Vacuum technicians join pumps, valves and chambers with DN100 ISO-K flanges, held together by claw clamps. Each joint needs a centring ring with its seal. It lines up the two flanges, seals between them and sets their distance. Joints are opened about once a week, often overhead with one hand free. The ring must therefore handle as one unit, enter either flange either way round, and survive claws tightened one at a time. A worn seal is replaced on the spot and the rest is used again.

The lines carry air, nitrogen and argon, with no plasma or corrosive gas. Pressure inside never exceeds atmospheric. Other sizes up to DN250 will follow, with the same flange spacing.

The maker is a vacuum-fittings firm with turning, milling, sheet work, bending and coiling, sawing, welding, tumbling, cleaning and leak testing. It buys castings, mouldings, extrusions, seals and plating.

| Item | Target or limit |
| --- | --- |
| Yearly volume | 5,000 |
| Flange recess (ISO 1609) | 102 mm diameter, 4.5 mm deep, edge broken 0.3 mm |
| Flange rim | 130 mm diameter; nothing may stand outside it, clamped and hot |
| Flange faces when clamped | 3.9 ± 0.1 mm apart, metal to metal |
| Closing force available | 4 kN from four claws near the rim |
| Offset between the flanges | 1 mm at most |
| Open area lost | 10% of the 102 mm circle at most |
| Pressure | 1e-8 mbar inside, atmosphere outside |
| Helium leak rate | 1e-8 mbar l/s at most |
| Temperature | -5 to 150 °C, bake included |
| Seal change | Bare hands, 20 N at most |
| Mass | 70 g at most |
| Works cost | 12 euros at most |

---

## What the joint asks

The flanges leave a flat band between 102 and 130 mm diameter. The seal and the stop must share it.

- **Clamping:** four claws give 4 kN. The atmosphere adds 0.1 MPa × π/4 × 114² = 1.0 kN on the seal circle. The stop must carry 5 kN.
- **Vacuum on the seal:** 0.1 MPa × 3.9 mm × π × 114 mm = 140 N, pushing inward all round.
- **Uneven tightening:** the claws pull near the rim, so a stop near the recess lets the flange tip outward onto the seal.
- **Bake:** rubber expands far more than metal and needs somewhere to go.

## A cord that suits 3.9 mm

The fixed flange spacing chooses the cord among the standard O-ring sections.

| Cord | Squeeze at 3.9 mm | Result |
| --- | --- | --- |
| 3.53 mm | None | Never touches both flanges |
| 5.33 mm | 26% as stretched | Chosen |
| 6.99 mm | 44% | Too much for the rubber and the claws |

The O-ring is a standard 107.32 × 5.33 mm. It sits at 109 mm inside, a stretch of 1.6%, so it holds itself on its seat. Nitrile would be cheaper but does not last at 150 °C. FKM does, and these gases do not call for anything dearer.

## Holding the cord from both sides

An inner ring alone could carry the O-ring. The cord would then be held only by its own tension, and nothing outside it would stop a tipping flange. I add an outer ring around the cord.

The inner ring is a T on its side. A thin tube forms a lip for each flange, and an outward rib, 3.9 mm thick, is the stop. Its rim is hollowed as the cord's seat. The outer ring is a flat bar with a V groove facing inward. Both grooves are 3.1 mm wide at the mouth before their edges are rounded, and their lands overlap the cord by 0.55 mm, so it cannot slide off either ring.

The outer ring is 3.75 mm thick, so the rib should stop the flanges first. If a flange tips, it lands on the outer ring.

## Why both rings are split

At the stop, the space between the rings is 4.23 × 3.9 mm, plus 1.7 mm² in the seat and 3.9 mm² in the V: 22.1 mm² in all. The stretched cord's section is 22.0 mm². At 150 °C the rubber grows by about 6%, to 23 mm². Closed rings of these sections would trap it. Split rings give way.

The main alternative is closed rings with deeper grooves, turned from tube.

| Way of making | For | Against |
| --- | --- | --- |
| Turned closed rings | Accurate, no dies | A 112 × 98 mm tube, 11 mm per inner ring with parting, is 25,400 mm³ for a 7,600 mm³ part: 70% chips |
| Coiled profile, sawn into turns | Little scrap; the sections serve other diameters | Two dies; roundness depends on coiling |

The cost aim decides for coiling. One size uses only about 300 bars of the inner section a year, so the coming sizes must help pay for the dies.

Stainless steel would bring the set to about 108 g, over the limit. Aluminium 6063-T6 extrudes well and brings it to about 47 g. It is also softer than a steel flange face.

## Lips that enter and stay short

The lips are 101.7 mm outside, 0.3 mm under the recess. The cord's grip closes a split ring, so the inner ring is coiled slightly open, with lips of 101.84 mm. It still enters the recess when the O-ring is slack. Its gap is only 1.5 mm as fitted, because clamping can shut it: a gap of 3 mm would then let the flanges slide 1.25 mm apart.

Each lip stands 2.05 mm beyond the rib. The cord stands 0.7 mm proud, so a lip is 1.3 mm into its recess before the flange touches rubber. The tips have 0.4 mm radii as a lead-in. The 99.5 mm bore leaves a 1.1 mm wall; the area limit would allow about 2.2 mm, counted with the gap shut.

The rib's flat bears from 51.3 to 54.85 mm radius, about 1,170 mm². Under 5 kN that is 4 MPa, far below yield. I estimate 1.8 kN to squeeze the cord, which leaves 3.2 kN on the rib. With friction of 0.2 on two faces, that holds 1.3 kN against the vacuum's 140 N.

## An outer ring that springs on by hand

The outer ring is 126.5 mm outside when fitted, because one of 128 mm could pass the rim when clamped hot. It is coiled 3.5° tighter, to about 125.3 mm, so that it grips with about 1.2 N at its ends. The stiffer 128 mm ring would need only 2° for that. Passing the cord opens its gap by π × 2.25 = 7.1 mm. With a section inertia of 11 mm⁴, the force is 70,000 × 11 × 7.1 / (3π × 62³), about 2.4 N. The opened ring is not quite round, so I allow 3 N. The peak stress is then about 83 MPa, under half of yield, so the ring springs back from fitting. Clamped hot at 129.2 mm, its gap is π × 3.9 = 12.3 mm wider than as coiled, which takes 4.2 N and gives 83 × 4.2 / 3 = 116 MPa. The alloy is weaker at 150 °C, so its lasting spring is not shown: this stress must be checked against hot yield and creep before release.

The V has a 60° angle and a 0.6 mm root radius, which leaves 1.9 mm of metal behind it. Edges near the cord have 0.2 mm radii so that they do not cut it.

## Pieces and processes

| Piece | Material | Process | What it asks of the shape |
| --- | --- | --- | --- |
| Inner ring | Aluminium 6063-T6, bare | Extruded and drawn T profile, coiled seat outward, sawn, tumbled, cleaned | One section all round; a tube wall over 1 mm; a gap one thin saw cut wide, about 1.9 mm as coiled and 1.5 mm as fitted |
| O-ring | FKM | Bought | A standard size |
| Outer ring | Aluminium 6063-T6 | Extruded and drawn bar, coiled groove inward, sawn, tumbled | Lands beside the groove, no knife edges; the same saw cut, which opens to a 5.7 mm gap as fitted |

The inner ring is not anodised, because a porous layer holds water and slows pumping.

A 6 m bar gives 17 inner rings at 326 mm a turn, or 14 outer rings at 384 mm, with the straight ends scrapped.

## Putting it together

1. Check the inner ring's cut ends for burrs.
2. Stretch the O-ring over the 110.1 mm rib, 2.6% beyond its free size, and work out any twist.
3. Spread the outer ring, feed its groove onto the cord and let it close, with its gap 110° from the inner one. The cord then has metal on at least one side everywhere.

A seal change is the same in reverse.

## Check against the brief

| Target | Verdict |
| --- | --- |
| 5,000 a year | Not shown: about 300 inner and 360 outer bars a year; coiling and sawing times are to be worked out |
| Recess fit | Fits as drawn: lips 101.84 mm as coiled, 2.05 mm high on both sides. Coiling may add 0.16 mm at most, to be gauged on the first coils |
| Inside the 130 mm rim | Not yet shown; by estimate 126.5 mm fitted, and at worst 129.2 mm clamped, with the thickest cord at 150 °C and the growth given below. With the lips' 0.3 mm of play, it ends at 129.2 + 0.3 = 129.5 mm. That is close for an estimate, so the growth must be measured in a clamped joint at 150 °C |
| Faces 3.9 ± 0.1 mm apart | To be tested after coiling |
| 4 kN closing force | To be tested: 1.8 kN estimated for the cord |
| Claws tightened one at a time | To be tested: a tipped flange must neither dent the outer ring nor pinch the cord |
| Offset 1 mm | Met: about 0.6 mm estimated as the flanges go on. If they slide during clamping, the inner gap, fully shut, allows 0.3 + 1.5/π = 0.78 mm, which leaves 0.2 mm for errors in coiling |
| Open area lost 10% | Met: 5.8% with the inner gap fully shut (bore 99.0 mm) |
| 1e-8 mbar, 1e-8 mbar l/s | To be tested |
| -5 to 150 °C | FKM suits; the outer ring's lasting spring is to be checked, and sealing after bake to be tested |
| Seal change 20 N | Met for the outer ring, about 3 N; O-ring stretch to be tried by hand |
| 70 g | Met: 20.5 + 15 + 11.2, about 47 g |
| 12 euros | Not costed; coiled profiles, shared dies and a standard O-ring serve it. Bars, O-ring, labour and the dies' share are to be priced before release |

Weak spots, the first two still open:

- **The inner gap can shut.** Squeezing moves each ring by an estimated 0.35 mm in radius, which would take 2.2 mm of gap and so shuts the inner ring's 1.5 mm. The cord's grip alone can take 0.9 mm of it. Any further growth goes outward. The lips shrink with the ring, which loosens the centring until the flanges are clamped. If the inner ring gave nothing, the outside of the outer ring could reach an estimated 128.6 mm at 150 °C, and 126.5 + 2.7 = 129.2 mm with the thickest cord. A ring of 128 mm fitted would reach 130.1 and 130.7 mm, over the rim. Whatever the inner ring does give comes off this growth and adds as much to the lips' play.
- **Coiling changes thickness.** The rib's tip stretches by 3.2/51.8 = 6% and thins by about 0.1 mm, while the outer ring's inner edge thickens by about 0.07 mm. This eats into the 0.15 mm between the stops, so a flange may land on either ring. The dies must correct for it, which is not in the model yet. The 6% is also a lot for the T6 temper, so the first coils need checking for cracks; if they crack, the bar must be coiled in a softer temper and aged afterwards.
- **It is no pressure seal.** A split outer ring has little hoop strength against pressure from inside.

design.py (build123d, millimetres) builds the pieces and their assembly, and ends with product, the parts list, where each made piece names the folder of its shop programs. Its other words: order: each copy with the way it comes from, and how far; stands: false if it is held, hung or bolted down; part_of: the larger machine; yearly: how many are made in a year; spec: the ratings, loads, sizes and flows of such a product.

FILE: design.py
"""ISO-K DN100 centering ring: split inner ring, FKM O-ring and split outer ring."""
from math import radians, sqrt, tan

from build123d import *


ALLOY = "aluminium 6063-T6"  # both profiles come extruded and drawn to +-0.05 in thickness
EDGE_R = 0.4
SMALL_R = 0.2  # wherever the cord or a flange's recess edge comes near

# O-ring, AS568-347 in FKM: it seals along the axis, between the flanges; the metal rings only locate it
O_RING_FREE_D = 107.32
O_RING_D = 109  # inside, as fitted: stretched by 1.6%
CORD = 5.33

# The cord rests on the edges of a groove in each ring, and widens into both when it is squeezed
GROOVE_W = 3.1
OVERLAP = 0.55  # of the grooves' edges over the cord

# Inner ring: its lips and rib mate with two ISO 1609 DN100 flanges (ISO-K or ISO-F)
RECESS_D = 102
PILOT_D = RECESS_D - 0.3  # nominal: the cord's grip takes the split ring 0.1 to 0.3 under it
BORE_D = 99.5
WIDTH = 8  # the rear lip mirrors the front one
RIB_T = 3.9  # stops the flanges at 26% squeeze of the stretched cord
SEAT_R = RIB_T / 2  # fits the squeezed cord
INNER_GAP = 1.5  # as fitted; fully shut, it lets the flanges slide 0.78 apart, of the 1 allowed
INNER_FREE = -0.5  # degrees: as coiled, the lips are 0.15 under the recess and drop in even with a slack O-ring

# Outer ring, as it sits on the cord; clamped, it spreads to 129.2 at worst, inside the flanges' rim of 130
OUTER_D = 126.5
OUTER_T = 3.75  # thinner than the rib, so that the rib is the stop
VEE_ANGLE = 60
VEE_ROOT_FILLET = 0.6
OUTER_GAP = 5.7  # about 1.9 as coiled, one saw cut
OUTER_GAP_AT = 110  # degrees from the inner gap
OUTER_FREE = 3.5  # degrees: coiled tight, so that it grips the cord without shrinking the inner ring much

CORD_CENTRE_R = (O_RING_D + CORD) / 2
RIB_R = O_RING_D / 2 + OVERLAP
MOUTH_R = O_RING_D / 2 + CORD - OVERLAP
SEAT_CENTRE_R = RIB_R + sqrt(SEAT_R**2 - (GROOVE_W / 2)**2)
VEE_ROOT_R = MOUTH_R + GROOVE_W / 2 / tan(radians(VEE_ANGLE / 2))
OUTWARD = (Align.MIN, Align.CENTER)


def inner_section():
    """T profile with the O-ring's seat; x is the radius and y the ring's axis."""
    with BuildSketch() as section:
        with Locations((BORE_D / 2, 0)):
            Rectangle((PILOT_D - BORE_D) / 2, WIDTH, align=OUTWARD)
            Rectangle(RIB_R - BORE_D / 2, RIB_T, align=OUTWARD)
        with Locations((SEAT_CENTRE_R, 0)):
            Circle(SEAT_R, mode=Mode.SUBTRACT)
        fillet([v for v in section.vertices() if abs(v.Y) < WIDTH / 2 - EDGE_R], SMALL_R)
        fillet([v for v in section.vertices() if abs(v.Y) > WIDTH / 2 - EDGE_R], EDGE_R)  # the lips' lead-in
    return section.face()


def outer_section():
    """Flat bar with a V groove, whose root gives the squeezed cord room."""
    with BuildSketch() as section:
        with Locations((MOUTH_R, 0)):
            Rectangle(OUTER_D / 2 - MOUTH_R, OUTER_T, align=OUTWARD)
        Polygon((MOUTH_R, -GROOVE_W / 2), (VEE_ROOT_R, 0), (MOUTH_R, GROOVE_W / 2), align=None, mode=Mode.SUBTRACT)
        fillet(section.vertices().group_by(Axis.X)[1], VEE_ROOT_FILLET)
        fillet(section.vertices().group_by(Axis.X)[-1], EDGE_R)
        fillet(section.vertices().group_by(Axis.X)[0], SMALL_R)
    return section.face()


def split_ring(section, gap):
    """One turn of a profile, with the saw's cut on +x as its gap."""
    with BuildPart() as ring:
        with BuildSketch(Plane.XZ):
            add(section)
        revolve(axis=Axis.Z)
        with BuildSketch():
            Rectangle(OUTER_D, gap, align=OUTWARD)
        extrude(amount=WIDTH, both=True, mode=Mode.SUBTRACT)
    return ring.part


def make_inner_ring():
    return split_ring(inner_section(), INNER_GAP)


def make_outer_ring():
    return split_ring(outer_section(), OUTER_GAP)


def make_o_ring():
    # As stretched on its seat; the cord keeps its free size, though it thins by 0.04
    with BuildPart() as ring:
        Torus(CORD_CENTRE_R, CORD / 2)
    return ring.part


if __name__ == "__main__":
    upright = Location((0, 0, OUTER_D / 2), (90, 0, 0))
    assembly = Compound(children=[
        upright * make_inner_ring(),  # Inner ring-1
        upright * make_o_ring(),  # O-ring-1
        upright * Rot(0, 0, OUTER_GAP_AT) * make_outer_ring(),  # Outer ring-1
    ])

product = {
    "name": "ISO-K DN100 centering ring",
    "yearly": 5000,
    "part_of": "ISO-K vacuum flange joint",
    "stands": False,  # clamped between two flanges, which are not part of it
    "pieces": {
        "Inner ring": {"folder": "inner_ring", "material": ALLOY, "finish": "bright aluminium"},
        "O-ring": {"bought": f"ORING {O_RING_FREE_D}x{CORD}", "material": "rubber FKM", "finish": "black rubber", "grams": 15},
        "Outer ring": {"folder": "outer_ring", "material": ALLOY, "finish": "matt aluminium"},
    },
    "order": [
        {"put": ["Inner ring-1"]},
        {"put": ["O-ring-1"], "from": [0, -1, 0], "travel": 2 * WIDTH},  # stretched over the rib by hand
        {"put": ["Outer ring-1"], "from": [0, -1, 0], "travel": 2 * WIDTH},  # sprung open by 3 N and let close on the cord
    ],
    "spec": {
        "mates": [["Inner ring-1", "ISO100 ring"]],
        "vacuum": ["Inner ring-1", "O-ring-1"],
        "wetted": ["Inner ring-1", "O-ring-1"],
        "meets": ["air", "N2", "Ar"],
        "mbar": 1e-8,
        "bar": 1,  # the atmosphere outside against vacuum inside; it is no overpressure rating
        "bake_c": 150,
        "range_c": [-5, 150],
        "size": [OUTER_D, WIDTH, OUTER_D],
        "grams": 47,
    },
}
